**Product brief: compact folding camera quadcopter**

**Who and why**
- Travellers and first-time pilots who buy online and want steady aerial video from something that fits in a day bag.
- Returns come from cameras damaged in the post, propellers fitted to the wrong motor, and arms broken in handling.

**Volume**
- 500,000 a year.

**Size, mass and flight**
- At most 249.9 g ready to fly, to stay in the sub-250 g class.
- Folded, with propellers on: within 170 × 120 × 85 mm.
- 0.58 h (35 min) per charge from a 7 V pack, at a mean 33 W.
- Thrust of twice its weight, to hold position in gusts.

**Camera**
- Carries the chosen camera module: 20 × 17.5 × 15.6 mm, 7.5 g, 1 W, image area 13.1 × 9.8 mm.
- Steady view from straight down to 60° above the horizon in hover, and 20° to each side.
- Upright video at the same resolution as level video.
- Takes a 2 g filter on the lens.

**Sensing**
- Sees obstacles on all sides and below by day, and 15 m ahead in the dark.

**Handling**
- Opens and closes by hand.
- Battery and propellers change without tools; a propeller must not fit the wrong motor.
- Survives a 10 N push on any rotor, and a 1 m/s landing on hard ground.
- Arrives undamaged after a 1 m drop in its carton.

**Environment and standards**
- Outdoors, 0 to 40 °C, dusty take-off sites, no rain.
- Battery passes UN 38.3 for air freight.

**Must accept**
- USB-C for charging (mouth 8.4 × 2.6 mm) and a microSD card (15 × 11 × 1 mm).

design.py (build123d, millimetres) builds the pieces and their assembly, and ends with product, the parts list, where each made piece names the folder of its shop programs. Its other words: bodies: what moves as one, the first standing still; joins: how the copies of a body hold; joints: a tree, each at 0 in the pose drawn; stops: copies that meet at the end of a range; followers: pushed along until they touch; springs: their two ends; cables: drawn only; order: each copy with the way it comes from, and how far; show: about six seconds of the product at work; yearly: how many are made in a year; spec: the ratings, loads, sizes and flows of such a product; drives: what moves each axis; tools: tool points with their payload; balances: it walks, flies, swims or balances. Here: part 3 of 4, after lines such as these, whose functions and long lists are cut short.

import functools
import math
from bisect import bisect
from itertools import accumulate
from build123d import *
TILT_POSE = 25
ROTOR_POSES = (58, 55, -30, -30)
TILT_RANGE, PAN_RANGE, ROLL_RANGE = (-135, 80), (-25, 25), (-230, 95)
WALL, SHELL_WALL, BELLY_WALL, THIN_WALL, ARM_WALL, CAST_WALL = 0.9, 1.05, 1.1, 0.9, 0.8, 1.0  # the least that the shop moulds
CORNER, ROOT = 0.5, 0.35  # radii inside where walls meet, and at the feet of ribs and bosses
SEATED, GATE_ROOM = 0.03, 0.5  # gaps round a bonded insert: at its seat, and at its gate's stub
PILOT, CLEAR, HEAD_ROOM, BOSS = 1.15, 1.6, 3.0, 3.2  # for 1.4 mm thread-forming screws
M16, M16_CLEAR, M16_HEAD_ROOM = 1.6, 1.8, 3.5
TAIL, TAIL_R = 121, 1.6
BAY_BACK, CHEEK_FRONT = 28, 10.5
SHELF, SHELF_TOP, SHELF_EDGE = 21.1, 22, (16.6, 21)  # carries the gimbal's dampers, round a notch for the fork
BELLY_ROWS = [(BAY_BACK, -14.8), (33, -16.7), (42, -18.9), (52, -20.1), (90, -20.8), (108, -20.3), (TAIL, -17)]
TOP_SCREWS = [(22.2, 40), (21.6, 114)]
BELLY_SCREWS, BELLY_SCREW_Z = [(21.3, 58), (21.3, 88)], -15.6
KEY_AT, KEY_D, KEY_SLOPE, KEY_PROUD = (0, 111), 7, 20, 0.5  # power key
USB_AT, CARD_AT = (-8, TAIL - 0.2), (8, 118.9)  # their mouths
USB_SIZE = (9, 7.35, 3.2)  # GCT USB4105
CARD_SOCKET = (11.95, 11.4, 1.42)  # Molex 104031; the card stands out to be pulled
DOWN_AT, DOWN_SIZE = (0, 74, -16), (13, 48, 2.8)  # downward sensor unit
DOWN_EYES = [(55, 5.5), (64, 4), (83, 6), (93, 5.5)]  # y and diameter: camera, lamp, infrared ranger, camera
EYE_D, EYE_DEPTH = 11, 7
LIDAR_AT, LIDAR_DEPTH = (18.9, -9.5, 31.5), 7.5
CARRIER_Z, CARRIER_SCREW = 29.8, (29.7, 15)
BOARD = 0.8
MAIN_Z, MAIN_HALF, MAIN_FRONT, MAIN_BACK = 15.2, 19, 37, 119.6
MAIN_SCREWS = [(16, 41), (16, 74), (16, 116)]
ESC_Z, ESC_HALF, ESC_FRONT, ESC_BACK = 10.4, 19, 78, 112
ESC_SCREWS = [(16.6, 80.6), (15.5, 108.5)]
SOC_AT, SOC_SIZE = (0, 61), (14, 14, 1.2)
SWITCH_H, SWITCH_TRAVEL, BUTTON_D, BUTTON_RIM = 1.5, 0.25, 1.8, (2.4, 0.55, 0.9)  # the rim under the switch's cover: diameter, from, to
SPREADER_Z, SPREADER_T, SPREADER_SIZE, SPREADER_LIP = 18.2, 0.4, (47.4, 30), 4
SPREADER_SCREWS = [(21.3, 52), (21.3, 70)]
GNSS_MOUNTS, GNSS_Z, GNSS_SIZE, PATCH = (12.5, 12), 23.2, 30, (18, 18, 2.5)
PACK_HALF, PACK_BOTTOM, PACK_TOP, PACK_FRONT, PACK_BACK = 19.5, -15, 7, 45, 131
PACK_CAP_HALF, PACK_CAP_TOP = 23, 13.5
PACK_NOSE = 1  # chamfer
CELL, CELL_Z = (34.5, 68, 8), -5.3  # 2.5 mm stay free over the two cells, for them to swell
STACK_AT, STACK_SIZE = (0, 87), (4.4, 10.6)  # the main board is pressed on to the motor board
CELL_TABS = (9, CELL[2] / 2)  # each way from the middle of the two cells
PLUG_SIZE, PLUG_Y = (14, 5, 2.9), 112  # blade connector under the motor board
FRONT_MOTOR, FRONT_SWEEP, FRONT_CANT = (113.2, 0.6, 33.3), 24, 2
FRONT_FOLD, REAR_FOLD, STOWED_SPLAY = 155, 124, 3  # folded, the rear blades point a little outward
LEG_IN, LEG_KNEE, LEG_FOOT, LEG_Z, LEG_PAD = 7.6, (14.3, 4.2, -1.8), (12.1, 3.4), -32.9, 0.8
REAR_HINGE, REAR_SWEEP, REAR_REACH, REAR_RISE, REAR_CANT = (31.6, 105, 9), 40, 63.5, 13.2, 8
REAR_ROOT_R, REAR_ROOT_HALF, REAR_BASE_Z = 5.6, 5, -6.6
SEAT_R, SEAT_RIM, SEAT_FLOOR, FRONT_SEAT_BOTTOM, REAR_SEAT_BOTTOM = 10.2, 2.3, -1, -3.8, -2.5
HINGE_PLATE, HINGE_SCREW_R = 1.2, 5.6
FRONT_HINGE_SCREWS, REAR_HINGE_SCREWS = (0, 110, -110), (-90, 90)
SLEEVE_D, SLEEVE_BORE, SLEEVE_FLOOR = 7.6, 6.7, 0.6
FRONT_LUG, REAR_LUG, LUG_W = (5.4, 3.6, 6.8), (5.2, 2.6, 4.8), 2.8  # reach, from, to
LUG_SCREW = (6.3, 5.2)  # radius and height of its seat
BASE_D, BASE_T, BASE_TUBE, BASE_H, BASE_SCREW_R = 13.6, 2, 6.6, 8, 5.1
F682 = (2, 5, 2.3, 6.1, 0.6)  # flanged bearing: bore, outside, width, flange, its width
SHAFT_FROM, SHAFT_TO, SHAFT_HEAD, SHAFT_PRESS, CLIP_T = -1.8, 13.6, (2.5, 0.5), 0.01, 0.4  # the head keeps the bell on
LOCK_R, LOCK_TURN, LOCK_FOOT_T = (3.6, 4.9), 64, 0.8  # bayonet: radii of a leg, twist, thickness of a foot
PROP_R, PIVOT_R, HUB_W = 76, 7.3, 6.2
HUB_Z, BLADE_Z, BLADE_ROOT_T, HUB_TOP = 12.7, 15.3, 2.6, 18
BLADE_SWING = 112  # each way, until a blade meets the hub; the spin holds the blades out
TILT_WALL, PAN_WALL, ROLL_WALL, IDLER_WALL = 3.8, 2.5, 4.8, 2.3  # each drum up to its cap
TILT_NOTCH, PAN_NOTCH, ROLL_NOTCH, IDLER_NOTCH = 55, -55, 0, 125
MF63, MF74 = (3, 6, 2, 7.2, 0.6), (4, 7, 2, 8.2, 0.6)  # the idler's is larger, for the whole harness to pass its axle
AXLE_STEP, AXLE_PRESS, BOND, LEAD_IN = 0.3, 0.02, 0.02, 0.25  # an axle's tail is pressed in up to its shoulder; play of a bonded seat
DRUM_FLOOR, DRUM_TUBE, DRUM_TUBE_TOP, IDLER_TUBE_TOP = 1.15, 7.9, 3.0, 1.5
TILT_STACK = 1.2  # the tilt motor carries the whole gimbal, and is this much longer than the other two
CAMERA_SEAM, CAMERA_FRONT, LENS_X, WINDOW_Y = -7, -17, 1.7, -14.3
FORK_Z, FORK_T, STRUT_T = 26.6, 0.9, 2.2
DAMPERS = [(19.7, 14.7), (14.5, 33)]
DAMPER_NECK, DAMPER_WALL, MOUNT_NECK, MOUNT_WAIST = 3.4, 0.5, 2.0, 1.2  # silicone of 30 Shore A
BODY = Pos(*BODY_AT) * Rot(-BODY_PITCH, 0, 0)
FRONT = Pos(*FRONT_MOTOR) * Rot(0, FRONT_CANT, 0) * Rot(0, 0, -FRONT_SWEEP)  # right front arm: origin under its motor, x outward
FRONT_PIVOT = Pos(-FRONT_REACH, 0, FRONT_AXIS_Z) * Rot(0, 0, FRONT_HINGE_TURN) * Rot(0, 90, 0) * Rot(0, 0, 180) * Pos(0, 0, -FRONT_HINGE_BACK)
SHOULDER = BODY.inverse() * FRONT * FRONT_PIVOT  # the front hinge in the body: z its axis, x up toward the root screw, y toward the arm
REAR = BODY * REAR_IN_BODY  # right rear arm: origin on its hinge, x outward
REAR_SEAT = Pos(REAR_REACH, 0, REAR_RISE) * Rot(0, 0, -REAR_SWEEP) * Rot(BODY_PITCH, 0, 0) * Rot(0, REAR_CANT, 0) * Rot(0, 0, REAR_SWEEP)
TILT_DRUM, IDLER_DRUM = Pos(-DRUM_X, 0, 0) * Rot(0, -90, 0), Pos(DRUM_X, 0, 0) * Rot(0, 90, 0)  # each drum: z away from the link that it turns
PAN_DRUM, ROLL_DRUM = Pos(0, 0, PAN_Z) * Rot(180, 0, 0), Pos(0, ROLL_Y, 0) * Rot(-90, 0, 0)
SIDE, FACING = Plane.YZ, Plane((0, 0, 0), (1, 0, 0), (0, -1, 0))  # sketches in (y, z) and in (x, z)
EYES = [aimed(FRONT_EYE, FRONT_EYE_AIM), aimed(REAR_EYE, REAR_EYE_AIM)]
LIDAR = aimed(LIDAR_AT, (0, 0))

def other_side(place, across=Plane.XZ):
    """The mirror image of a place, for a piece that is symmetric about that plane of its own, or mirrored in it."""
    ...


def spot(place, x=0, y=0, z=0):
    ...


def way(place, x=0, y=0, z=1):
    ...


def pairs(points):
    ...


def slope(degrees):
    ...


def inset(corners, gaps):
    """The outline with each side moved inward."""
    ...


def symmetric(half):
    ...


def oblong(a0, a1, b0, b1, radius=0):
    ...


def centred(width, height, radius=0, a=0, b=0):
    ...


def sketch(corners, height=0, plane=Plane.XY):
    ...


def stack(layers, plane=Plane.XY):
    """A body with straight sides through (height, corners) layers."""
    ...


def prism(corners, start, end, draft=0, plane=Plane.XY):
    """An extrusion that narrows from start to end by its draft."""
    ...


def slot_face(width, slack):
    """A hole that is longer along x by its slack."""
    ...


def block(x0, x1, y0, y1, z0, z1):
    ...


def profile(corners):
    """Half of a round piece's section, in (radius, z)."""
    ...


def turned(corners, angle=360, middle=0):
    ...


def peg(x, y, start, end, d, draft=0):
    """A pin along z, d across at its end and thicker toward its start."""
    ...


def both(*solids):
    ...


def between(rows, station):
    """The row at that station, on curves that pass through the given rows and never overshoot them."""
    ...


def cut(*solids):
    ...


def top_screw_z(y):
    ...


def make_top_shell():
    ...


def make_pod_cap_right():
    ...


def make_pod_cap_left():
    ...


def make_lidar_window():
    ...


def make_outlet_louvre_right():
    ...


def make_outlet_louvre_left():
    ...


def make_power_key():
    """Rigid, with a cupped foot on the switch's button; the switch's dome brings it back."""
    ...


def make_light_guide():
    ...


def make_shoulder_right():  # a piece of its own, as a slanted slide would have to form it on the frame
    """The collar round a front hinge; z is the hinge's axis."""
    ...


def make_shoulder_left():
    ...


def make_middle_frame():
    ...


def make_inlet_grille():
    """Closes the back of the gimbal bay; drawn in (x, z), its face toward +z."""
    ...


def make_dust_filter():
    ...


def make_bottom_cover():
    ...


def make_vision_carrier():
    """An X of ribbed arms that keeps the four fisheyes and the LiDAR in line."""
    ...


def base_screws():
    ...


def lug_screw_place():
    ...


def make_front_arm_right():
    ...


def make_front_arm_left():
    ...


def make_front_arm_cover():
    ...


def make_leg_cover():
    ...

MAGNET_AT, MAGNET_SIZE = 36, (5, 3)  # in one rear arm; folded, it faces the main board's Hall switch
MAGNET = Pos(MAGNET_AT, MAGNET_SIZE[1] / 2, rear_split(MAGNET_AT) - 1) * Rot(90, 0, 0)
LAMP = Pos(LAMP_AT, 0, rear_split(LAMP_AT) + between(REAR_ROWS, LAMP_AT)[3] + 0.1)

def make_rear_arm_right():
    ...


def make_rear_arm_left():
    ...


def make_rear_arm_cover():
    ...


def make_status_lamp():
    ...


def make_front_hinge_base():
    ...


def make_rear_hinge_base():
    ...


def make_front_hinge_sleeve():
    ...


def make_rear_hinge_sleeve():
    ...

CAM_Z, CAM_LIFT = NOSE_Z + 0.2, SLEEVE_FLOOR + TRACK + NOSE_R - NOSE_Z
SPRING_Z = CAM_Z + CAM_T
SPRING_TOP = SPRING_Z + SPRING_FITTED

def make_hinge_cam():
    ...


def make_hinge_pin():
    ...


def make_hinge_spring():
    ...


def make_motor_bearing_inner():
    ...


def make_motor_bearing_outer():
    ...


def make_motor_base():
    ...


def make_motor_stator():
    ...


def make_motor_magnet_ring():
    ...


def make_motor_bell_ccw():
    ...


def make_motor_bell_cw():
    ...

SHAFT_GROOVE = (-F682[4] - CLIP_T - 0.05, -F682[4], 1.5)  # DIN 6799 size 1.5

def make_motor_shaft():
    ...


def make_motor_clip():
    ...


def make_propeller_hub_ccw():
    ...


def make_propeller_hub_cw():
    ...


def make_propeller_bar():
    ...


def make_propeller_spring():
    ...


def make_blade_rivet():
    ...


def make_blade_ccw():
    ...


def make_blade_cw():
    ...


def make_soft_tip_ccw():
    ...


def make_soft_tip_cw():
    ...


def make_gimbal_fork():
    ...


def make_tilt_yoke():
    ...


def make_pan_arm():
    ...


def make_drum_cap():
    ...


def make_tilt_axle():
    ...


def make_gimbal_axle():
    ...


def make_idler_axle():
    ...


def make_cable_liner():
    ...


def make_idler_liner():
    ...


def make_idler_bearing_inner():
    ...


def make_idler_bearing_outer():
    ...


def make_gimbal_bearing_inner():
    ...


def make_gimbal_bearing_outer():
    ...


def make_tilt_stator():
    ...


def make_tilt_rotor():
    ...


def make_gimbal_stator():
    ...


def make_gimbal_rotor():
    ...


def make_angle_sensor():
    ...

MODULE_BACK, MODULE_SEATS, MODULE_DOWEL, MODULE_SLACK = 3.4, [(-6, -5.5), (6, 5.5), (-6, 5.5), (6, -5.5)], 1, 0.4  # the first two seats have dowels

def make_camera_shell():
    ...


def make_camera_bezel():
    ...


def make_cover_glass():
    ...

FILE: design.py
def make_camera_module():
    """1-inch sensor (13.1 x 9.8) on its board, focus drive and lens; z along the lens."""
    with BuildPart() as module:
        extrude(sketch(centred(20, 17.5, 3.5)), 3, dir=(0, 0, 1))
        extrude(sketch(centred(17, 17, 2.5), 3), 7.5, dir=(0, 0, 1))
        revolve(profile([(0, 10.5), (6.5, 10.5), (6.5, 14.5), (5.4, 15.6), (4.5, 15.6), (4.2, 14.9), (2.5, 15.4, 6), (0, 15.5)]), Axis.Z)
        (x0, y0), (x1, y1) = MODULE_SEATS[:2]  # a hole locates it, and a slot that points to the hole keeps it from turning
        cut(peg(x0, y0, 0, 1.2, MODULE_DOWEL + 0.03))
        cut(Pos(x1, y1) * Rot(0, 0, math.degrees(math.atan2(y1 - y0, x1 - x0))) * Solid.extrude(slot_face(MODULE_DOWEL + 0.03, MODULE_SLACK), (0, 0, 1.2)))
    return module.part


def rubber_mount(neck, lower, gap, upper, middle):
    """Half the section of a mount between two necks, each with a head that is pulled through its plate; z = 0 is the lower plate's top."""
    r, lip, top = neck / 2, neck / 2 + 0.55, gap + upper
    return [(r + 0.15, -lower - 0.8), (lip, -lower - 0.4), (lip, -lower), (r, -lower), (r, 0), (lip, 0), *middle, (lip, gap), (r, gap), (r, top), (lip, top), (lip, top + 0.4), (r + 0.15, top + 0.8)]


def damper_bore():
    gap, r = FORK_Z - SHELF_TOP, DAMPER_NECK / 2 - DAMPER_WALL
    return [(r, gap + FORK_T + 0.8), (r, gap - 0.5), (1.5 * r, gap / 2, 3), (r, 0.5), (r, SHELF - SHELF_TOP - 0.8)]


def make_gimbal_damper():
    """A hollow ball of 0.8 N/mm: the gimbal floats at about 51 Hz, under half the rotors' speed in hover."""
    gap, r = FORK_Z - SHELF_TOP, DAMPER_NECK / 2
    ball = [(r + 0.55, 0.5), (r + 0.1, 0.7), (1.5 * (r - DAMPER_WALL) + DAMPER_WALL + 0.03, gap / 2, 3), (r + 0.1, gap - 0.7), (r + 0.55, gap - 0.5)]
    with BuildPart() as damper:
        revolve(profile(rubber_mount(DAMPER_NECK, SHELF_TOP - SHELF, gap, FORK_T, ball) + damper_bore()), Axis.Z)
    return damper.part


def make_board_mount():
    """A waisted stem of 0.3 N/mm: the gyro's board floats at 70 Hz up and down, and 20 Hz sideways."""
    gap, lip, r = GNSS_Z - SPREADER_Z - SPREADER_T, MOUNT_NECK / 2 + 0.55, MOUNT_WAIST / 2
    section = rubber_mount(MOUNT_NECK, SPREADER_T, gap, BOARD, [(lip, 0.5), (r, 0.5, 0.4), (r, gap - 0.5, 0.4), (lip, gap - 0.5)])
    with BuildPart() as mount:
        revolve(profile([*section, (0, section[-1][1]), (0, section[0][1])]), Axis.Z)
    return mount.part


# ---- Sensors
def make_fisheye():
    r = EYE_D / 2
    with BuildPart() as eye:
        revolve(profile([(0, -5), (2.9, -5), (3.2, -2.2), (r - 0.3, -1.3), (r, -0.9), (r, -0.1), (r - 0.4, 0.2), (r - 1.5, 0.2), (r - 1.8, -0.1), (2, 0.9, 5), (0, 1)]), Axis.Z)
        extrude(sketch(centred(5.8, 5.8, 0.8), -EYE_DEPTH), EYE_DEPTH - 5, dir=(0, 0, 1))
    return eye.part


def make_lidar():
    with BuildPart() as lidar:
        extrude(sketch(centred(5.2, 5.2, 0.6), -LIDAR_DEPTH), 3, dir=(0, 0, 1))
        revolve(profile(oblong(0, 2.3, -LIDAR_DEPTH + 3, -1.6)), Axis.Z)
    return lidar.part


def make_downward_unit():
    with BuildPart() as unit:
        extrude(sketch(centred(*DOWN_SIZE[:2], 2)), DOWN_SIZE[2], dir=(0, 0, -1))
        add([peg(0, y - DOWN_AT[1], -1, between(BELLY_ROWS, y)[1] + 0.2 - DOWN_AT[2], d) for y, d in DOWN_EYES])
    return unit.part


def plain(width, length, height, radius=0.2):
    with BuildPart() as part:
        extrude(sketch(centred(width, length, radius)), height, dir=(0, 0, 1))
    return part.part


def make_leg_antenna():
    return plain(2.2, 22, 0.4)


# ---- Boards: bare, the underside on z = 0
GAUGE_SIZE, GAUGE_Y, GAUGE_Z = (36, 24), 124.5, -1.2
GNSS_HOLES = pairs([(GNSS_MOUNTS[0], side * GNSS_MOUNTS[1]) for side in (1, -1)])


def bare_board(corners, holes, d):
    with BuildPart() as board:
        extrude(sketch(corners), BOARD, dir=(0, 0, 1))
        with Locations(*holes):
            Cylinder(d / 2, 4, mode=Mode.SUBTRACT)
    return board.part


MAIN_OUTLINE, ESC_OUTLINE = oblong(-MAIN_HALF, MAIN_HALF, MAIN_FRONT, MAIN_BACK, 2), oblong(-ESC_HALF, ESC_HALF, ESC_FRONT, ESC_BACK, 2)
GNSS_OUTLINE, GAUGE_OUTLINE = centred(GNSS_SIZE, GNSS_SIZE, 2), centred(*GAUGE_SIZE, 2)


def make_main_board():
    return bare_board(MAIN_OUTLINE, pairs(MAIN_SCREWS), CLEAR)


def make_motor_board():
    return bare_board(ESC_OUTLINE, pairs(ESC_SCREWS), CLEAR)


def make_satellite_board():
    return bare_board(GNSS_OUTLINE, GNSS_HOLES, MOUNT_NECK)


TAB_SLOT = (4.4, 0.8)
TAB_SLOTS = [(x, CELL_Z + z - GAUGE_Z) for z in (CELL_TABS[1], -CELL_TABS[1]) for x in (-CELL_TABS[0], CELL_TABS[0])]

def make_gauge_board():
    """The cells' tabs pass through four plated slots, and are soldered from behind before the cap goes on."""
    with BuildPart() as board:
        with BuildSketch():
            add(sketch(GAUGE_OUTLINE))
            with Locations(*TAB_SLOTS):
                SlotOverall(*TAB_SLOT, mode=Mode.SUBTRACT)
        extrude(amount=BOARD)
    return board.part


def make_stack_socket():
    width, length = STACK_SIZE
    with BuildPart() as socket:
        add(plain(width, length, 3))
        cut(prism(centred(width - 1.4, length - 1.4, 0.1), 1.2, 4))
    return socket.part


def make_stack_plug():
    (width, length), height = STACK_SIZE, MAIN_Z - ESC_Z - BOARD
    with BuildPart() as plug:
        add(prism(centred(width - 1.4, length - 1.4, 0.1), 1.3, height))
        add(prism(centred(width - 0.6, length - 0.6, 0.1), height - 0.8, height))
    return plug.part


def make_processor():
    return plain(*SOC_SIZE)


def make_thermal_pad():
    return plain(*SOC_SIZE[:2], 1.25)  # the spreader squeezes it to 1


def make_patch_antenna():
    return plain(*PATCH, 1.5)


def make_power_switch():
    d, low, high = BUTTON_RIM
    with BuildPart() as switch:
        add(plain(3.2, 4.2, 1.1))
        cut(peg(0, 0, low - SWITCH_TRAVEL, high, d + 0.1), peg(0, 0, low, SWITCH_H, BUTTON_D + 0.1))
    return switch.part


def make_switch_button():
    d, low, high = BUTTON_RIM
    with BuildPart() as button:
        revolve(profile([(0, low), (d / 2, low), (d / 2, high), (BUTTON_D / 2, high), (BUTTON_D / 2, SWITCH_H), (0, SWITCH_H)]), Axis.Z)
    return button.part


def make_usb_socket():
    """USB-C: mouth 8.4 x 2.6, toward +y."""
    with BuildPart() as socket:
        width, length, height = USB_SIZE
        extrude(sketch(centred(width, height, 1.3, 0, height / 2), 0, FACING), length, dir=(0, -1, 0))
        cut(prism(centred(8.4, 2.6, 1.1, 0, 1.6), -1, 6.2, plane=FACING).cut(block(-3.35, 3.35, -7, -1.7, 1.25, 1.95)))
    return socket.part


def make_card_socket():
    """For a microSD card, 11 x 15 x 1, mouth toward +y."""
    with BuildPart() as socket:
        width, length, height = CARD_SOCKET
        add(block(-width / 2, width / 2, -length, 0, 0, height))
        cut(block(-5.55, 5.55, 0.3 - length, 1, 0.2, height - 0.15))
    return socket.part


def make_heat_spreader():
    """Its lips run with the air, which passes over and under it."""
    width, length = SPREADER_SIZE
    t, bend = SPREADER_T, 2 * SPREADER_T
    with BuildPart() as spreader:
        section = symmetric([(width / 2, 0, bend), (width / 2, SPREADER_LIP), (width / 2 - t, SPREADER_LIP), (width / 2 - t, t, bend - t)])
        add(prism(section, -length / 2, length / 2, plane=FACING))
        with Locations(*GNSS_HOLES):
            Cylinder(MOUNT_NECK / 2, 4, mode=Mode.SUBTRACT)
        with Locations(*((x, y - SOC_AT[1]) for x, y in pairs(SPREADER_SCREWS))):
            Cylinder(CLEAR / 2, 4, mode=Mode.SUBTRACT)
    return spreader.part


def make_battery_plug():
    """Six blades that point to the tail."""
    width, length, height = PLUG_SIZE
    with BuildPart() as plug:
        add(block(-width / 2, width / 2, -length, 0, -height, 0))
        with Locations((0, 2, -height / 2)), GridLocations(2, 0, 6, 1):
            Box(0.4, 4, 1.6)
    return plug.part


def make_battery_socket():
    width, length, height = PLUG_SIZE
    with BuildPart() as socket:
        add(block(-width / 2, width / 2, 0.2, GAUGE_Y - PLUG_Y, -height, -0.1))
        with Locations((0, 2, -height / 2)), GridLocations(2, 0, 6, 1):
            Box(0.4, 4.6, 1.8, mode=Mode.SUBTRACT)
    return socket.part


# ---- Battery: two pouch cells in a case that slides in from the tail
CASE_BACK = TAIL + 0.2
LATCH_Z, LATCH_TIP, LATCH_ROOT, PACK_CAP_R = (-8, 3), 115.5, 128.6, 2.4
GROOVE, GROOVE_END, DIMPLES = (1.6, 0.3), 108, (14, 108)  # along the middle of the case's top, and beside it
CAP_FACET, CAP_RIB = (2, 7), PACK_HALF - THIN_WALL  # depth and height of the cap's sloping face; its ribs part the latches from the board's room


def case_section(y, gap=0.0):
    shrink = gap + (CASE_BACK - y) * slope(0.5)
    return oblong(-PACK_HALF + shrink, PACK_HALF - shrink, PACK_BOTTOM + shrink, PACK_TOP - shrink, 2.4 - gap)


def case_body(gap=0.0, past=0.0):
    front, nose = PACK_FRONT + gap, PACK_NOSE - 0.6 * gap
    return stack([(-front, inset(case_section(front, gap), nose)), (-front - nose, case_section(front + nose, gap)), (-CASE_BACK - past, case_section(CASE_BACK + past, gap))], FACING)


def dimples():
    return [Pos(x, y, case_section(y)[2][1]) * turned([(0, -0.2), (0.7, -0.2), (1.2, 0.1), (0, 0.1)]) for x, y in pairs([DIMPLES])]


def make_battery_case():
    (width, depth), top = GROOVE, lambda y: case_section(y)[2][1]
    groove = lambda grown, under, start: stack([(-y, symmetric([(width / 2 + grown - 0.3, top(y) - under - d), (width / 2 + grown + 0.5, top(y) - under + 0.5)])) for y, d in ((start, depth), (GROOVE_END - 4, depth), (GROOVE_END, -0.05))], FACING)
    with BuildPart() as case:
        add(case_body())
        cut(case_body(THIN_WALL, 1).cut(groove(0.6, THIN_WALL, PACK_FRONT)), groove(0, 0, PACK_FRONT - 1), *dimples())
        # A wall that enters the cap, locates it for welding, and shuts it round the socket
        add(prism(oblong(-CAP_RIB + 0.05, CAP_RIB - 0.05, PACK_TOP - 2.4, PACK_CAP_TOP - WALL - 0.1, ROOT), -CASE_BACK, -CASE_BACK - THIN_WALL, plane=FACING).cut(case_body(THIN_WALL, 2)))
        cut(block(-PLUG_SIZE[0] / 2 - SEATED, PLUG_SIZE[0] / 2 + SEATED, CASE_BACK - 1, CASE_BACK + 2, ESC_Z - PLUG_SIZE[2] - SEATED, ESC_Z - 0.1 + SEATED))
    return case.part


def cap_body(gap=0.0, past=0.0):
    face = oblong(-PACK_CAP_HALF + gap, PACK_CAP_HALF - gap, PACK_BOTTOM - 0.4 + gap, PACK_CAP_TOP - gap, 3.5 - gap)
    body = stack([(-CASE_BACK + past, face), (-PACK_BACK + gap, inset(face, 0.3))], FACING)
    (depth, height), back = CAP_FACET, PACK_BACK - 1.04 * gap
    facet = prism([(back + depth, PACK_CAP_TOP - 2 * height), (back + depth, PACK_CAP_TOP + height), (back - 2 * depth, PACK_CAP_TOP + height)], -30, 30, plane=SIDE)
    return body.fillet(PACK_CAP_R - gap, body.faces().sort_by(Axis.Y)[-1].edges()).cut(facet)


def latch():
    """A spring leg with a finger pad, a tapered tip, and a barb that catches behind the frame's tail wall."""
    x, catch = PACK_CAP_HALF - 1, TAIL - WALL - 0.35
    corners = [(x - 0.88, LATCH_TIP), (x - 0.3, LATCH_TIP), (x + 0.85, catch - 0.8), (x + 0.85, catch), (x, catch), (x, CASE_BACK + 0.3), (x + 2.8, CASE_BACK + 0.3, 0.4), (x + 2.6, CASE_BACK + 2.6, 0.8), (x, CASE_BACK + 2.8, CORNER), (x, LATCH_ROOT, ROOT), (x + 0.4, LATCH_ROOT), (x, LATCH_ROOT + 1.4), (x - 1.02, LATCH_ROOT + 1.4)]
    return prism(corners, *LATCH_Z)


def cap_rooms():
    """The board's room and one for each latch, between two ribs that meet the case; rounded in their corners."""
    ribs = both(prism(oblong(CAP_RIB - 0.1, PACK_HALF + 0.1, PACK_BOTTOM - 1, PACK_CAP_TOP + 1), -PACK_BACK, 2 - CASE_BACK, 0.5, FACING))
    corners = lambda room: [edge for edge in room.edges() if edge.center().Y > CASE_BACK and (abs(abs(edge.center().X) - PACK_HALF + THIN_WALL / 2) < THIN_WALL or edge.center().Z > PACK_CAP_TOP - 1.5 * WALL and edge.length > CAP_RIB)]
    return [room.fillet(ROOT, corners(room)) for room in cap_body(WALL, 1).cut(*ribs).solids()]


def make_battery_cap():
    with BuildPart() as cap:
        add(cap_body())
        cut(*cap_rooms())
        add([prism(oblong(*sorted((side * (GAUGE_SIZE[0] / 2 - 0.7), side * (CAP_RIB + 0.5))), z - 0.55, z + 0.55), -PACK_BACK + 0.5, -GAUGE_Y - BOARD, 0.6, FACING) & cap_body(WALL / 2) for side in (1, -1) for z in (-9, 7)])  # seats of the gauge board
        cut(*both(block(PACK_CAP_HALF - 1.6, 30, CASE_BACK - 1, LATCH_ROOT, LATCH_Z[0] - 1, LATCH_Z[1] + 1)))
        add(both(latch()))
    return cap.part


def make_cell():
    return plain(*CELL, 1.5)


# ---- Standard parts
def cross_recess(top, size):
    return [Rot(0, 0, a) * prism([(-size / 2, top + 0.1), (size / 2, top + 0.1), (0.15, top - 0.6), (-0.15, top - 0.6)], -0.18, 0.18, plane=FACING) for a in (0, 90)]


def tapping_screw(length):
    with BuildPart() as screw:
        revolve(profile([(0, -length), (0.15, -length), (0.7, 1.12 - length), (0.7, 0), (1.35, 0), (1.35, 0.67), (0.95, 1.16), (0, 1.16)]), Axis.Z)
        cut(*cross_recess(1.16, 1.6))
    return screw.part


def make_tapping_screw():
    return tapping_screw(4)


def make_short_screw():
    """Its tip stays inside the deck, clear of the battery."""
    return tapping_screw(3)


def pan_screw(length):
    with BuildPart() as screw:
        revolve(profile([(0, -length), (0.6, -length), (M16 / 2, -length + 0.2), (M16 / 2, 0), (1.6, 0), (1.6, 0.58), (1, 1.3), (0, 1.3)]), Axis.Z)
        cut(*cross_recess(1.3, 1.8))
    return screw.part


def make_motor_screw():
    return pan_screw(3)


def make_magnet():
    with BuildPart() as magnet:
        Cylinder(MAGNET_SIZE[0] / 2, MAGNET_SIZE[1], align=(Align.CENTER, Align.CENTER, Align.MIN))
        chamfer(magnet.edges().filter_by(GeomType.CIRCLE), 0.15)
    return magnet.part


# ---- Where the copies stand. Arms and rotors: 1 front right, 2 front left, 3 rear right, 4 rear left, as seen from ahead
def sides(place, across=Plane.XZ):
    return [place, other_side(place, across)]


UPSIDE_DOWN = Rot(180, 0, 0)
FRONT_ARMS, REAR_ARMS, SHOULDERS = sides(FRONT), sides(REAR), sides(BODY * SHOULDER)
SLEEVES = sides(FRONT * FRONT_PIVOT) + sides(REAR * Pos(0, 0, REAR_BASE_Z))
FOLDS = [FRONT_FOLD, -FRONT_FOLD, -REAR_FOLD, REAR_FOLD]  # about each hinge's own z
HINGES = [sleeve * Rot(0, 0, fold / 2) for sleeve, fold in zip(SLEEVES, FOLDS)]
MOTORS = FRONT_ARMS + sides(REAR * REAR_SEAT)
SPINS = [-1, 1, 1, -1]  # 1: anticlockwise from above
FROM_ARM = [pose + sweep for pose, sweep in zip(ROTOR_POSES, [FRONT_SWEEP] * 2 + [-REAR_SWEEP] * 2)]
PROPS = [motor * Rot(0, 0, angle * hand) for motor, angle, hand in zip(MOTORS, FROM_ARM, (1, -1, 1, -1))]
BELLS = [prop * Rot(0, 0, 90 + spin * LOCK_TURN) for prop, spin in zip(PROPS, SPINS)]
BLADES = [(prop * Rot(0, 0, a) * Pos(PIVOT_R, 0, BLADE_Z), spin) for prop, spin in zip(PROPS, SPINS) for a in (0, 180)]
MOTOR_BEARINGS = [motor * place for motor in MOTORS for place in (Pos(0, 0, -F682[4]), Pos(0, 0, BASE_H + F682[4]) * UPSIDE_DOWN)]
GIMBAL = BODY * Rot(-TILT_POSE, 0, 0)
DRUMS, IDLER = [BODY * TILT_DRUM, GIMBAL * PAN_DRUM, GIMBAL * ROLL_DRUM], BODY * IDLER_DRUM
GIMBAL_BEARINGS = [d * place for d, longer in zip(DRUMS, (TILT_STACK, 0, 0)) for place in (Pos(0, 0, -MF63[4]), Pos(0, 0, DRUM_TUBE_TOP + longer + MF63[4]) * UPSIDE_DOWN)]
DRUM_CAPS = [d * Pos(0, 0, wall + 2 * BOND) * Rot(0, 0, notch) for d, wall, notch in zip([*DRUMS, IDLER], (TILT_WALL, PAN_WALL, ROLL_WALL, IDLER_WALL), (TILT_NOTCH, PAN_NOTCH, ROLL_NOTCH, IDLER_NOTCH))]
MAIN_TOP = MAIN_Z + BOARD
SCREW_PLACES = {
    "hinge": [hinge * Rot(0, 0, a) * Pos(HINGE_SCREW_R, 0, 0) for k, hinge in enumerate(HINGES) for a in (FRONT_HINGE_SCREWS if k < 2 else REAR_HINGE_SCREWS)],
    "main board": [BODY * Pos(x, y, MAIN_TOP) for x, y in pairs(MAIN_SCREWS)],
    "spreader": [BODY * Pos(x, y, SPREADER_Z + SPREADER_T) for x, y in pairs(SPREADER_SCREWS)],
    "carrier": [BODY * Pos(x, y, CARRIER_Z + THIN_WALL) for x, y in pairs([CARRIER_SCREW])],
    "top": [BODY * Pos(x, y, top_screw_z(y) - 1) * UPSIDE_DOWN for x, y in pairs(TOP_SCREWS)],
    "belly": [BODY * Pos(x, y, BELLY_SCREW_Z - 1) * UPSIDE_DOWN for x, y in pairs(BELLY_SCREWS)],
}
ANTENNA = Pos(LEG_IN + 1.05, 0, -19) * Rot(0, -0.5, 0) * Rot(0, 90, 0) * Rot(0, 0, 90)
CELL_Y = (PACK_FRONT + CASE_BACK) / 2 + 2

if __name__ == "__main__":
    bearing_inner, bearing_outer, stator, magnet_ring = make_motor_bearing_inner(), make_motor_bearing_outer(), make_motor_stator(), make_motor_magnet_ring()
    base, bell_ccw, bell_cw, shaft, clip = make_motor_base(), make_motor_bell_ccw(), make_motor_bell_cw(), make_motor_shaft(), make_motor_clip()
    hub_ccw, hub_cw, bar, rivet, lock_spring = make_propeller_hub_ccw(), make_propeller_hub_cw(), make_propeller_bar(), make_blade_rivet(), make_propeller_spring()
    blade_ccw, blade_cw, tip_ccw, tip_cw = make_blade_ccw(), make_blade_cw(), make_soft_tip_ccw(), make_soft_tip_cw()
    front_cover, rear_cover, leg_cover, antenna, lamp = make_front_arm_cover(), make_rear_arm_cover(), make_leg_cover(), make_leg_antenna(), make_status_lamp()
    front_base, rear_base, front_sleeve, rear_sleeve = make_front_hinge_base(), make_rear_hinge_base(), make_front_hinge_sleeve(), make_rear_hinge_sleeve()
    cam, pin, spring = make_hinge_cam(), make_hinge_pin(), make_hinge_spring()
    gimbal_inner, gimbal_outer, gimbal_stator, gimbal_rotor = make_gimbal_bearing_inner(), make_gimbal_bearing_outer(), make_gimbal_stator(), make_gimbal_rotor()
    axle, sensor, drum_cap, damper, mount = make_gimbal_axle(), make_angle_sensor(), make_drum_cap(), make_gimbal_damper(), make_board_mount()
    fisheye, lidar, window, cell = make_fisheye(), make_lidar(), make_lidar_window(), make_cell()
    screw, short_screw, motor_screw = make_tapping_screw(), make_short_screw(), make_motor_screw()
    assembly = Compound(children=[
        BODY * make_middle_frame(),  # Middle frame-1
        BODY * make_top_shell(),  # Top shell-1
        BODY * make_bottom_cover(),  # Bottom cover-1
        BODY * make_pod_cap_right(),  # Pod cap right-1
        BODY * make_pod_cap_left(),  # Pod cap left-1
        SHOULDERS[0] * make_shoulder_right(),  # Shoulder right-1
        SHOULDERS[1] * make_shoulder_left(),  # Shoulder left-1
        *[place * window for place in sides(BODY * LIDAR)],  # LiDAR window
        BODY * make_outlet_louvre_right(),  # Outlet louvre right-1
        BODY * make_outlet_louvre_left(),  # Outlet louvre left-1
        BODY * Pos(0, BAY_BACK, 0) * Rot(90, 0, 0) * make_inlet_grille(),  # Inlet grille-1
        BODY * Pos(0, BAY_BACK + 0.2 + SHELL_WALL, (SHELF - 2) / 2) * Rot(-90, 0, 0) * make_dust_filter(),  # Dust filter-1
        BODY * Pos(*KEY_AT, MAIN_TOP) * make_power_key(),  # Power key-1
        BODY * make_light_guide(),  # Light guide-1
        BODY * make_vision_carrier(),  # Vision carrier-1
        *[place * fisheye for eye in EYES for place in sides(BODY * eye)],  # Fisheye camera
        *[place * lidar for place in sides(BODY * LIDAR)],  # LiDAR module
        BODY * Pos(*DOWN_AT) * make_downward_unit(),  # Downward sensor unit-1
        BODY * Pos(0, 0, ESC_Z) * make_motor_board(),  # Motor board-1
        BODY * Pos(0, PLUG_Y, ESC_Z) * make_battery_plug(),  # Battery plug-1
        BODY * Pos(*STACK_AT, ESC_Z + BOARD) * make_stack_socket(),  # Stack socket-1
        BODY * Pos(*STACK_AT, ESC_Z + BOARD) * make_stack_plug(),  # Stack plug-1
        *[BODY * Pos(x, y, ESC_Z + BOARD) * short_screw for x, y in pairs(ESC_SCREWS)],  # Short screw
        BODY * Pos(0, 0, MAIN_Z) * make_main_board(),  # Main board-1
        BODY * Pos(*SOC_AT, MAIN_TOP) * make_processor(),  # Processor-1
        BODY * Pos(*SOC_AT, MAIN_TOP + SOC_SIZE[2]) * make_thermal_pad(),  # Thermal pad-1
        BODY * Pos(*KEY_AT, MAIN_TOP) * make_power_switch(),  # Power switch-1
        BODY * Pos(*KEY_AT, MAIN_TOP) * make_switch_button(),  # Switch button-1
        BODY * Pos(*USB_AT, MAIN_TOP) * make_usb_socket(),  # USB-C socket-1
        BODY * Pos(*CARD_AT, MAIN_TOP) * make_card_socket(),  # Card socket-1
        BODY * Pos(*SOC_AT, SPREADER_Z) * make_heat_spreader(),  # Heat spreader-1
        *[BODY * Pos(*SOC_AT, SPREADER_Z + SPREADER_T) * Pos(x, y) * mount for x, y in GNSS_HOLES],  # Board mount
        BODY * Pos(*SOC_AT, GNSS_Z) * make_satellite_board(),  # Satellite board-1
        BODY * Pos(*SOC_AT, GNSS_Z + BOARD) * make_patch_antenna(),  # Patch antenna-1
        BODY * make_battery_case(),  # Battery case-1
        BODY * make_battery_cap(),  # Battery cap-1
        *[BODY * Pos(0, CELL_Y, z) * cell for z in (CELL_Z - CELL[2], CELL_Z)],  # Cell
        BODY * Pos(0, GAUGE_Y + BOARD, GAUGE_Z) * Rot(90, 0, 0) * make_gauge_board(),  # Gauge board-1
        BODY * Pos(0, PLUG_Y, ESC_Z) * make_battery_socket(),  # Battery socket-1
        FRONT_ARMS[0] * make_front_arm_right(),  # Front arm right-1
        FRONT_ARMS[1] * make_front_arm_left(),  # Front arm left-1
        *[arm * front_cover for arm in FRONT_ARMS],  # Front arm cover
        *[arm * leg_cover for arm in FRONT_ARMS],  # Leg cover
        *[arm * ANTENNA * antenna for arm in FRONT_ARMS],  # Leg antenna
        *[place * motor_screw for place in sides(FRONT * lug_screw_place())],  # Root screw
        REAR_ARMS[0] * make_rear_arm_right(),  # Rear arm right-1
        REAR_ARMS[1] * make_rear_arm_left(),  # Rear arm left-1
        *[arm * rear_cover for arm in REAR_ARMS],  # Rear arm cover
        *[arm * LAMP * lamp for arm in REAR_ARMS],  # Status lamp
        REAR_ARMS[1] * MAGNET * make_magnet(),  # Switch magnet-1
        *[hinge * front_base for hinge in HINGES[:2]],  # Front hinge base
        *[hinge * rear_base for hinge in HINGES[2:]],  # Rear hinge base
        *[place * front_sleeve for place in SLEEVES[:2]],  # Front hinge sleeve
        *[place * rear_sleeve for place in SLEEVES[2:]],  # Rear hinge sleeve
        *[hinge * cam for hinge in HINGES],  # Hinge cam
        *[hinge * Pos(0, 0, SPRING_Z) * spring for hinge in HINGES],  # Hinge spring
        *[hinge * pin for hinge in HINGES],  # Hinge pin
        *[motor * base for motor in MOTORS],  # Motor base
        *[motor * stator for motor in MOTORS],  # Motor stator
        *[place * bearing_outer for place in MOTOR_BEARINGS],  # Motor bearing outer
        *[place * bearing_inner for place in MOTOR_BEARINGS],  # Motor bearing inner
        *[place * bell_ccw for place, spin in zip(BELLS, SPINS) if spin > 0],  # Motor bell anticlockwise
        *[place * bell_cw for place, spin in zip(BELLS, SPINS) if spin < 0],  # Motor bell clockwise
        *[place * magnet_ring for place in BELLS],  # Motor magnet ring
        *[place * shaft for place in BELLS],  # Motor shaft
        *[place * Pos(0, 0, SHAFT_GROOVE[1] - CLIP_T) * clip for place in BELLS],  # Motor clip
        *[motor * Pos(x, y, SEAT_FLOOR) * UPSIDE_DOWN * motor_screw for motor in MOTORS for x, y in base_screws()],  # Motor screw
        *[prop * hub_ccw for prop, spin in zip(PROPS, SPINS) if spin > 0],  # Propeller hub anticlockwise
        *[prop * hub_cw for prop, spin in zip(PROPS, SPINS) if spin < 0],  # Propeller hub clockwise
        *[prop * bar for prop in PROPS],  # Propeller bar
        *[prop * Pos(0, 0, SHAFT_TO) * lock_spring for prop in PROPS],  # Propeller spring
        *[place * Pos(0, 0, -BLADE_Z) * rivet for place, _ in BLADES],  # Blade rivet
        *[place * blade_ccw for place, spin in BLADES if spin > 0],  # Blade anticlockwise
        *[place * blade_cw for place, spin in BLADES if spin < 0],  # Blade clockwise
        *[place * tip_ccw for place, spin in BLADES if spin > 0],  # Soft tip anticlockwise
        *[place * tip_cw for place, spin in BLADES if spin < 0],  # Soft tip clockwise
        *[BODY * Pos(x, y, SHELF_TOP) * damper for x, y in pairs(DAMPERS)],  # Gimbal damper
        BODY * make_gimbal_fork(),  # Gimbal fork-1
        GIMBAL * make_tilt_yoke(),  # Tilt yoke-1
        GIMBAL * make_pan_arm(),  # Pan arm-1
        *[place * gimbal_outer for place in GIMBAL_BEARINGS],  # Gimbal bearing outer
        *[place * gimbal_inner for place in GIMBAL_BEARINGS],  # Gimbal bearing inner
        *[place * sensor for place in DRUMS],  # Angle sensor
        DRUMS[0] * make_tilt_stator(),  # Tilt stator-1
        DRUMS[0] * make_tilt_rotor(),  # Tilt rotor-1
        DRUMS[0] * make_tilt_axle(),  # Tilt axle-1
        *[place * gimbal_stator for place in DRUMS[1:]],  # Gimbal stator
        *[place * gimbal_rotor for place in DRUMS[1:]],  # Gimbal rotor
        *[place * axle for place in DRUMS[1:]],  # Gimbal axle
        IDLER * make_idler_axle(),  # Idler axle-1
        IDLER * Pos(0, 0, -MF74[4]) * make_idler_bearing_outer(),  # Idler bearing outer-1
        IDLER * Pos(0, 0, -MF74[4]) * make_idler_bearing_inner(),  # Idler bearing inner-1
        IDLER * make_idler_liner(),  # Idler liner-1
        DRUMS[2] * make_cable_liner(),  # Cable liner-1
        *[place * drum_cap for place in DRUM_CAPS],  # Drum cap
        GIMBAL * make_camera_shell(),  # Camera shell-1
        GIMBAL * Pos(LENS_X, MODULE_BACK, 0) * Rot(90, 0, 0) * make_camera_module(),  # Camera module-1
        GIMBAL * make_camera_bezel(),  # Camera bezel-1
        GIMBAL * make_cover_glass(),  # Cover glass-1
        *[place * screw for places in SCREW_PLACES.values() for place in places],  # Screw
    ])


GREY, DARK, BLACK = "#9b9c9e plastic", "#38393b plastic", "#19191b plastic"
DARK_PAINT, BLADE_BLACK = "#38393b paint", "#3c3d3f plastic"


def made(name, material, finish, **more):
    return {name: {"folder": name.lower().replace(" ", "_").replace("-", "_"), "material": material, "finish": finish, **more}}


def bought(name, what, material, finish, grams, **more):
    return {name: {"bought": what, "material": material, "finish": finish, "grams": grams, **more}}


ROTOR_MOTOR = "frameless brushless outrunner motor 1504, 9 slots 12 poles, 2000 KV, 8.6 V 5 A"  # 1.7 A in hover; 5 A only at full speed, in the rotor's own wash
TILT_MOTOR, GIMBAL_MOTOR = (f"frameless brushless gimbal motor 12 x {stack_}, 9 slots 12 poles, 3.3 V 0.6 A" for stack_ in (2.4, 1.2))
SWITCH = "tactile switch 4.2 x 3.2, 1.6 N, 12 V 50 mA"
PIECES = {
    **made("Middle frame", "PC-ABS", GREY), **made("Top shell", "PC-ABS", GREY), **made("Bottom cover", "PC-ABS", GREY),
    **made("Shoulder right", "PC-ABS", GREY), **made("Shoulder left", "PC-ABS", GREY),
    **made("Pod cap right", "PC-ABS", GREY), **made("Pod cap left", "PC-ABS", GREY), **made("LiDAR window", "PC", BLACK),
    **made("Outlet louvre right", "PC-ABS", BLACK), **made("Outlet louvre left", "PC-ABS", BLACK), **made("Inlet grille", "PC-ABS", "#2a2b2d plastic"),
    **made("Dust filter", "foam", "black foam"), **made("Power key", "PC-ABS", "#8b8c8e plastic"), **made("Light guide", "PC", "clear"), **made("Vision carrier", "PA6-GF30", BLACK),
    **made("Motor board", "FR4", "black"), **made("Main board", "FR4", "black"), **made("Satellite board", "FR4", "green"), **made("Gauge board", "FR4", "green"),
    **made("Heat spreader", "aluminium 5052-H32", "aluminium"), **made("Board mount", "silicone", "black rubber"),
    **made("Battery case", "PC-ABS V0", GREY), **made("Battery cap", "PC-ABS V0", GREY),
    **made("Front arm right", "PA6-GF30", GREY), **made("Front arm left", "PA6-GF30", GREY), **made("Front arm cover", "PA6-GF30", GREY), **made("Leg cover", "PA6-GF30", DARK),
    **made("Rear arm right", "PA6-GF30", GREY), **made("Rear arm left", "PA6-GF30", GREY), **made("Rear arm cover", "PA6-GF30", GREY),
    **made("Front hinge base", "stainless steel 420", "stainless steel"), **made("Rear hinge base", "stainless steel 420", "stainless steel"), **made("Hinge pin", "stainless steel 316", "stainless steel", set=True),
    **made("Front hinge sleeve", "stainless steel 420", "stainless steel", threads=[{"male": False, "d": M16, "pitch": 0.35, "from": [FRONT_LUG[0], 0, LUG_SCREW[1]], "to": [SLEEVE_BORE / 2, 0, LUG_SCREW[1]]}]),
    **made("Rear hinge sleeve", "stainless steel 420", "stainless steel"), **made("Hinge cam", "stainless steel 420", "stainless steel"),
    **made("Hinge spring", "spring steel", "steel"),
    **made("Motor base", "aluminium 6061-T6", "aluminium", threads=[{"male": False, "d": M16, "pitch": 0.35, "from": [x, y, 0], "to": [x, y, BASE_T]} for x, y in base_screws()]),
    **made("Motor bell anticlockwise", "aluminium A380", DARK_PAINT), **made("Motor bell clockwise", "aluminium A380", DARK_PAINT), **made("Motor shaft", "stainless steel 420", "stainless steel"),
    **made("Propeller hub anticlockwise", "PA6-GF30", BLADE_BLACK), **made("Propeller hub clockwise", "PA6-GF30", BLADE_BLACK), **made("Propeller bar", "PA6-GF30", BLADE_BLACK),
    **made("Propeller spring", "stainless steel 304", "stainless steel"), **made("Blade rivet", "stainless steel 304", "stainless steel", set=True),
    **made("Blade anticlockwise", "PA6-GF30", BLADE_BLACK), **made("Blade clockwise", "PA6-GF30", BLADE_BLACK),
    **made("Soft tip anticlockwise", "TPU", "#e8862c plastic"), **made("Soft tip clockwise", "TPU", "#e8862c plastic"),
    **made("Gimbal damper", "silicone", "black rubber"), **made("Gimbal fork", "PA6-GF30", DARK), **made("Drum cap", "PC-ABS", DARK), **made("Camera bezel", "PC-ABS", DARK),
    **made("Tilt yoke", "magnesium AZ91D", DARK_PAINT), **made("Pan arm", "magnesium AZ91D", DARK_PAINT), **made("Camera shell", "magnesium AZ91D", DARK_PAINT),
    **made("Tilt axle", "stainless steel 303", "stainless steel"), **made("Gimbal axle", "stainless steel 303", "stainless steel"), **made("Idler axle", "stainless steel 303", "stainless steel"),
    **bought("Fisheye camera", "fisheye camera module, 200 degrees, MIPI, 2.8 V", "glass", BLACK, 0.6),
    **bought("LiDAR module", "time-of-flight LiDAR module, 940 nm, 18 m, 3.3 V", "glass", BLACK, 0.3),
    **bought("Downward sensor unit", "downward stereo camera module with infrared ranger and lamp, 3.3 V 0.8 W", "FR4", BLACK, 2.4),
    **bought("Camera module", "camera module, 1-inch 50 MP sensor, 24 mm f/1.8 autofocus lens, with IMU, 3.3 V 1 W", "glass", "#141a18 plastic", 7.5),
    **bought("Cover glass", "coated cover glass 16 x 13 x 0.4", "glass", "clear", 0.2),
    **bought("Processor", "flight and image processor with stacked memory, BGA 14 x 14, 2.5 W", "FR4", BLACK, 0.5),
    **bought("Thermal pad", "self-adhesive thermal pad 14 x 14 x 1.25, 6 W/mK", "silicone", "#58a8d8 rubber", 0.5),
    **bought("Power switch", SWITCH, "stainless steel 304", "stainless steel", 0.04), **bought("Switch button", SWITCH, "PA6-GF30", BLACK, 0.01),
    **bought("USB-C socket", "USB-C receptacle, 5 V 3 A, GCT USB4105", "stainless steel 304", "stainless steel", 0.5),
    **bought("Card socket", "microSD card socket, push-pull, Molex 104031", "stainless steel 304", "stainless steel", 0.2),
    **bought("Patch antenna", "ceramic GNSS patch antenna 18 x 18 x 2.5, L1 and L5", "ceramic", "#d9c9a8 plastic", 3.5),
    **bought("Leg antenna", "printed dipole antenna 2.4 and 5.8 GHz with coaxial lead and U.FL plug", "FR4", "#1f5a32 plastic", 0.1),
    **bought("Status lamp", "red and green LED lamp, 20 mA, on a three-way flat lead", "PC", "white plastic", 0.03),
    **bought("Stack socket", "board-to-board socket, 30 ways of 0.5 A, 4 high, Molex 52991-0308", "PBT-GF30", "white plastic", 0.12),
    **bought("Stack plug", "board-to-board plug, 30 ways of 0.5 A, 4 high, Molex 501920-3001", "PBT-GF30", "white plastic", 0.08),
    **bought("Battery plug", "blade battery connector, 6 ways, 2 mm pitch, 20 A, plug", "PBT-GF30", BLACK, 0.4),
    **bought("Battery socket", "blade battery connector, 6 ways, 2 mm pitch, 20 A, socket", "PBT-GF30", BLACK, 0.7),
    **bought("Cell", "lithium-ion NMC pouch cell 3.5 V 2788 mAh, 8 x 34.5 x 68", "aluminium", "aluminium", 30),
    **bought("Motor stator", ROTOR_MOTOR, "copper", "copper", 3.0), **bought("Motor magnet ring", ROTOR_MOTOR, "steel", DARK_PAINT, 2.7),
    **bought("Tilt stator", TILT_MOTOR, "copper", "copper", 0.9), **bought("Tilt rotor", TILT_MOTOR, "steel", "steel", 1.5),
    **bought("Gimbal stator", GIMBAL_MOTOR, "copper", "copper", 0.55), **bought("Gimbal rotor", GIMBAL_MOTOR, "steel", "steel", 1.15),
    **bought("Cable liner", "nylon sleeving 1.6 x 1.85", "PA12", "white plastic", 0.01), **bought("Idler liner", "nylon sleeving 2.7 x 2.95", "PA12", "white plastic", 0.01),
    **bought("Angle sensor", "Hall angle sensor, two linear elements on a flexible ring, 3.3 V", "FR4", "#b8731c plastic", 0.05),

    **bought("Motor bearing outer", "flanged ball bearing F682ZZ 2x5x2.3", "steel", "steel", 0.15), **bought("Motor bearing inner", "flanged ball bearing F682ZZ 2x5x2.3", "steel", "steel", 0.06),
    **bought("Gimbal bearing outer", "flanged ball bearing MF63 3x6x2", "steel", "steel", 0.17), **bought("Gimbal bearing inner", "flanged ball bearing MF63 3x6x2", "steel", "steel", 0.07),
    **bought("Idler bearing outer", "flanged ball bearing MF74 4x7x2", "steel", "steel", 0.21), **bought("Idler bearing inner", "flanged ball bearing MF74 4x7x2", "steel", "steel", 0.09),
    "Motor clip": {"bought": "DIN6799 1.5"}, "Switch magnet": {"bought": "MAGNET 5x3"},
    "Screw": {"bought": "TAPPING 1.4x4", "finish": "blackened steel"}, "Short screw": {"bought": "TAPPING 1.4x3", "finish": "blackened steel"},
    "Motor screw": {"bought": "ISO7045 M1.6x3", "finish": "blackened steel"}, "Root screw": {"bought": "ISO7045 M1.6x3", "finish": "blackened steel"},  # both with a thread-locking patch
}


def numbers(name, *which):
    return [f"{name}-{k}" for k in which]


def span(name, first, count):
    return numbers(name, *range(first, first + count))


def put(copies, place=BODY, along=(0, 0, 1), travel=40):
    return {"put": [copies] if isinstance(copies, str) else copies, "from": way(place, *along), "travel": travel}


def group(name, first, *steps):
    return {"group": name, "steps": [{"put": [first]}, *steps]}


def route(*runs, mirror=(1, 1, 1)):
    """A way as (body, point) pairs, from (body, place, points) runs."""
    return [(body, Vector(spot(place, *(m * c for m, c in zip(mirror, p))))) for body, place, points in runs for p in points]


def headings(path):
    """Each point heads from the one before it to the one after it."""
    legs = [Vector(), *((b - a).normalized() for (_, a), (_, b) in zip(path, path[1:])), Vector()]
    return [(a + b).normalized() for a, b in zip(legs, legs[1:])]


def cable(d, finish, path):
    return {"d": d, "finish": finish, "through": [[body, tuple(p), tuple(heading)] for (body, p), heading in zip(path, headings(path))]}


def strand(path, radius, angle):
    """The way of one strand of an untwisted bundle, from the way of its middle."""
    beside, out = Vector(0, 0, 1), []
    for (body, p), heading in zip(path, headings(path)):
        beside = (beside - heading * beside.dot(heading)).normalized()
        out.append((body, p + beside.rotate(Axis((0, 0, 0), heading), angle) * radius))
    return out


def phase_wires(path, side, pads):
    """Three wires that lie together along a way, and part at its end for their pads."""
    row = pads[-1][1] - pads[0][1]
    wires = sorted((strand(path, PHASE[0] / math.sqrt(3), side * angle) for angle in (0, 120, 240)), key=lambda wire: wire[-1][1].dot(row))
    return [cable(*PHASE, [*wire, pad]) for wire, pad in zip(wires, pads)]


DOWN, AHEAD, ASTERN = (0, 0, -1), (0, -1, 0), (0, 1, 0)
SCREWS = {name: span("Screw", 1 + sum(len(p) for p in list(SCREW_PLACES.values())[:k]), len(places)) for k, (name, places) in enumerate(SCREW_PLACES.items())}
CORNERS = ["front right", "front left", "rear right", "rear left"]
bodies, joins, joints, stops, followers, springs, drives, order, fit_props = {"airframe": ["Middle frame-1"]}, [], [], [], [], [], [], [{"put": ["Middle frame-1"]}], []
STOWED = []  # for each corner: rotor and blades as they lie along the arm

for k, corner in enumerate(CORNERS):
    n, front, hand = k + 1, k < 2, 1 - 2 * (k % 2)
    end, pair = corner.split()[0].capitalize(), k % 2 + 1
    arm, cover, hinge_base_, sleeve = f"{end} arm {corner.split()[1]}-1", f"{end} arm cover-{pair}", f"{end} hinge base-{pair}", f"{end} hinge sleeve-{pair}"
    cam_, spring_, pin_, base_, stator_, ring_, shaft_, clip_, bar_, lock_ = (f"{name}-{n}" for name in ("Hinge cam", "Hinge spring", "Hinge pin", "Motor base", "Motor stator", "Motor magnet ring", "Motor shaft", "Motor clip", "Propeller bar", "Propeller spring"))
    outers, inners, rivets = (span(name, 2 * k + 1, 2) for name in ("Motor bearing outer", "Motor bearing inner", "Blade rivet"))
    sense = "anticlockwise" if SPINS[k] > 0 else "clockwise"
    blades, tips = (span(f"{name} {sense}", 1 + 2 * SPINS[:k].count(SPINS[k]), 2) for name in ("Blade", "Soft tip"))
    bell_, hub_ = (f"{name} {sense}-{1 + SPINS[:k].count(SPINS[k])}" for name in ("Motor bell", "Propeller hub"))
    motor, hinge, arm_place = MOTORS[k], HINGES[k], (FRONT_ARMS + REAR_ARMS)[k]
    extras = numbers("Leg antenna", pair) + numbers("Leg cover", pair) + numbers("Root screw", pair) if front else numbers("Status lamp", pair) + ["Switch magnet-1"] * (k == 3)
    fold, rotor, lift, swings = f"{corner} fold", f"{corner} rotor", f"{corner} cam", [f"{corner} blade {x}" for x in "ab"]

    bodies[f"{corner} arm"] = [arm, cover, sleeve, base_, stator_, *outers, *span("Motor screw", 3 * k + 1, 3), *extras]
    bodies[lift] = [cam_]
    bodies[rotor] = [bell_, ring_, shaft_, clip_, *inners, hub_, bar_, lock_, *rivets]
    joins.append([cover, arm, "weld"])  # by ultrasound; an arm is changed as a whole, with its motor and leads
    joins += [[pin_, hinge_base_, "stake"], [stator_, base_, "glue"], [ring_, bell_, "glue"], [shaft_, bell_, "press"], [clip_, shaft_, "snap"], [lock_, bar_, "press"]]
    joins += [[o, base_, "press"] for o in outers] + [[rivet_, hub_, "stake"] for rivet_ in rivets]
    joins += [[i, shaft_, "press"] for i in inners]  # a push fit between the bell's shoulder and the clip
    joins.append([hub_, bell_, "snap"])  # pushed down against its spring, turned, and let up behind the bell's lugs
    if front:
        joins += [[extras[0], extras[1], "glue"], [extras[1], arm, "glue"]]
    else:
        joins.append([sleeve, arm, "press"])  # on crush ribs; the lug carries the torque, and the top shell's journal keeps the arm on
        joins += [[extra, cover, "glue"] for extra in extras]

    across = (90 - FROM_ARM[k] - (0 if front else 180 + STOWED_SPLAY)) * hand
    STOWED.append({rotor: across, swings[0]: 90 * hand * (1 if front else -1), swings[1]: -90 * hand * (1 if front else -1)})
    joints.append({"name": fold, "type": "hinge", "on": "airframe", "moves": f"{corner} arm", "at": spot(hinge), "axis": way(hinge, 0, 0, math.copysign(1, FOLDS[k])), "range": [0, abs(FOLDS[k])], "holds_by": [cam_, sleeve], "after": STOWED[k], "lifted": front})
    joints.append({"name": lift, "type": "slide", "on": "airframe", "moves": lift, "at": spot(hinge), "axis": way(hinge), "range": [0, CAM_LIFT]})
    joints.append({"name": rotor, "type": "hinge", "on": f"{corner} arm", "moves": rotor, "at": spot(motor), "axis": way(motor)})
    for swing, blade, tip, (place, _) in zip(swings, blades, tips, BLADES[2 * k:]):
        bodies[swing] = [blade, tip]
        joins.append([tip, blade, "overmould"])
        joints.append({"name": swing, "type": "hinge", "on": rotor, "moves": swing, "at": spot(place), "axis": way(place), "range": [-BLADE_SWING, BLADE_SWING], "holds_by": "load"})
    stops += [{"joint": fold, "at": at, "between": [sleeve, hinge_base_]} for at in (0, abs(FOLDS[k]))]
    followers.append({"joint": lift, "between": [cam_, sleeve], "toward": -1})
    springs.append({"copy": spring_, "from": [lift, spot(hinge, z=SPRING_Z)], "to": ["airframe", spot(hinge, z=SPRING_TOP)]})
    drives.append({"joint": rotor, "by": [stator_, ring_], "rated": 0.012, "peak": 0.024, "speed": 66000})

    if front:
        collar = f"Shoulder {corner.split()[1]}-1"
        joins.append([collar, "Middle frame-1", "glue"])
        order.append(put(collar, hinge, travel=25))
    order += [
        group(f"{corner} hinge", hinge_base_, *(put(c, hinge, travel=15) for c in (sleeve, cam_, spring_, pin_))),
        put(f"@{corner} hinge", hinge, travel=25),
        put(SCREWS["hinge"][3 * k:3 * k + 3] if front else SCREWS["hinge"][2 * k + 2:2 * k + 4], hinge, travel=25),
        group(f"{corner} bell", bell_, put(shaft_, motor, travel=20), put(ring_, motor, DOWN, 20)),
        group(f"{corner} motor", base_, put([outers[0], inners[0]], motor, DOWN, 10), put([outers[1], inners[1]], motor, travel=10), put(stator_, motor, travel=12), put(f"@{corner} bell", motor, travel=20), put(clip_, BELLS[k], (-1, 0, 0), 15)),
        group(f"{corner} arm", arm, put(f"@{corner} motor", motor, travel=20), put(span("Motor screw", 3 * k + 1, 3), motor, DOWN, 10),
              *([group(f"{corner} antenna", extras[1], put(extras[0], arm_place, (1, 0, 0), 5)), put(f"@{corner} antenna", arm_place, (-1, 0, 0), 3.5), put(cover, arm_place, DOWN, 10)] if front
                else [group(f"{corner} cover", cover, put(extras, arm_place, travel=10)), put(f"@{corner} cover", arm_place, DOWN, 10)])),
        put(f"@{corner} arm", hinge, travel=30),
        *([put(extras[2], SLEEVES[k], (1, 0, 0), 8)] if front else []),
    ]
    fit_props += [
        *(group(swing, blade, put(tip, place, (1, 0, 0), 10)) for swing, blade, tip, (place, _) in zip(swings, blades, tips, BLADES[2 * k:])),
        group(f"{corner} bar", bar_, put(lock_, motor, DOWN, 10)),
        group(f"{corner} propeller", hub_, *(put(f"@{swing}", motor, travel=10) for swing in swings), put(f"@{corner} bar", motor, travel=10), put(rivets, motor, travel=10)),
        {**put(f"@{corner} propeller", motor, travel=15), "turn": {"at": spot(motor), "axis": way(motor), "angle": SPINS[k] * LOCK_TURN}},
    ]

# The gimbal's three drives are alike: the stator and the outer rings in one link's drum, the rotor on the next link's axle
LINKS = [("airframe", "Gimbal fork-1"), ("yoke", "Tilt yoke-1"), ("pan arm", "Pan arm-1"), ("camera", "Camera shell-1")]
bodies.update({name: [copy] for name, copy in LINKS[1:]})
fit_stator, fit_rotor = [], []
for k, (name, limits, pose, axis, torque) in enumerate([("tilt", TILT_RANGE, TILT_POSE, (-1, 0, 0), 0.0025), ("pan", PAN_RANGE, 0, (0, 0, 1), 0.0015), ("roll", ROLL_RANGE, 0, (0, -1, 0), 0.0015)]):
    (on, housing), (moves, link), place = LINKS[k], LINKS[k + 1], DRUMS[k]
    stator_, rotor_, axle_ = (f"Gimbal {piece}-{k}" if k else f"Tilt {piece}-1" for piece in ("stator", "rotor", "axle"))
    sensor_, cap_, liners = f"Angle sensor-{k + 1}", f"Drum cap-{k + 1}", ["Cable liner-1"] * (name == "roll")
    outers, inners = span("Gimbal bearing outer", 2 * k + 1, 2), span("Gimbal bearing inner", 2 * k + 1, 2)
    bodies[on] += [stator_, sensor_, cap_, *outers]
    bodies[moves] += [rotor_, axle_, *inners, *liners]
    joins += [[c, housing, "glue"] for c in (stator_, sensor_, cap_, *outers)] + [[link, axle_, "press"]] + [[c, axle_, "glue"] for c in (rotor_, *liners)]
    joins += [[c, axle_, "press"] for c in inners]  # a push fit; the rotor is bonded on while it preloads them
    joints.append({"name": name, "type": "hinge", "on": on, "moves": moves, "at": spot(GIMBAL), "axis": way(GIMBAL, *axis), "range": [v - pose for v in limits]})
    if name != "pan":  # the pan arm meets the yoke's rim at the ends of its range
        stops += [{"joint": name, "at": v - pose, "between": [link, housing]} for v in limits]
    drives.append({"joint": name, "by": [stator_, rotor_], "rated": torque, "peak": 2 * torque, "speed": 100})
    fit_stator.append([put([outers[0], inners[0]], place, DOWN, 4), put([outers[1], inners[1]], place, travel=10), put(sensor_, place, travel=10), put(stator_, place, travel=10)])
    fit_rotor.append([*(put(c, place, travel=15) for c in (axle_, *liners)), put(rotor_, place, travel=10), put(cap_, place, travel=10)])
bodies["yoke"] += ["Idler axle-1", "Idler bearing inner-1", "Idler liner-1"]
bodies["camera"] += ["Camera module-1", "Camera bezel-1", "Cover glass-1"]

bodies["key"] = ["Power key-1", "Switch button-1"]
joints.append({"name": "power key", "type": "slide", "on": "airframe", "moves": "key", "at": spot(BODY, *KEY_AT, MAIN_TOP), "axis": way(BODY, *DOWN), "range": [0, SWITCH_TRAVEL], "holds_by": ["Switch button-1", "Power switch-1"]})
stops += [{"joint": "power key", "at": at, "between": ["Switch button-1", "Power switch-1"]} for at in (0, SWITCH_TRAVEL)]

joins += [
    ["Idler bearing outer-1", "Gimbal fork-1", "glue"], ["Idler bearing inner-1", "Idler axle-1", "press"], ["Idler axle-1", "Tilt yoke-1", "press"], ["Idler liner-1", "Idler axle-1", "glue"], ["Drum cap-4", "Gimbal fork-1", "glue"],
    ["Camera module-1", "Camera shell-1", "glue"], ["Cover glass-1", "Camera bezel-1", "glue"],
    ["Camera bezel-1", "Camera shell-1", "glue"],
    *([c, plate, "snap"] for c in span("Gimbal damper", 1, 4) for plate in ("Middle frame-1", "Gimbal fork-1")),
    *([c, plate, "snap"] for c in span("Board mount", 1, 4) for plate in ("Heat spreader-1", "Satellite board-1")),
    *([c, "Vision carrier-1", "glue"] for c in span("Fisheye camera", 1, 4) + span("LiDAR module", 1, 2)),
    *([c, "Main board-1", "solder"] for c in ("Processor-1", "Power switch-1", "USB-C socket-1", "Card socket-1", "Stack plug-1")),
    ["Battery plug-1", "Motor board-1", "solder"], ["Stack socket-1", "Motor board-1", "solder"], ["Battery socket-1", "Gauge board-1", "solder"], ["Patch antenna-1", "Satellite board-1", "solder"],
    *([f"Outlet louvre {side}-1", "Top shell-1", "glue"] for side in ("right", "left")),
    *(j for k, side in enumerate(("right", "left")) for j in ([f"Pod cap {side}-1", "Middle frame-1", "glue"], [f"LiDAR window-{k + 1}", f"Pod cap {side}-1", "glue"])),  # the top shell lifts off behind the caps
    ["Light guide-1", "Top shell-1", "glue"], ["Inlet grille-1", "Middle frame-1", "glue"], ["Dust filter-1", "Inlet grille-1", "glue"], ["Downward sensor unit-1", "Bottom cover-1", "glue"],
    ["Thermal pad-1", "Processor-1", "glue"], ["Cell-1", "Cell-2", "glue"], ["Cell-1", "Battery case-1", "glue"], ["Battery socket-1", "Battery case-1", "glue"], ["Battery cap-1", "Battery case-1", "weld"], ["Battery cap-1", "Middle frame-1", "snap"],
]
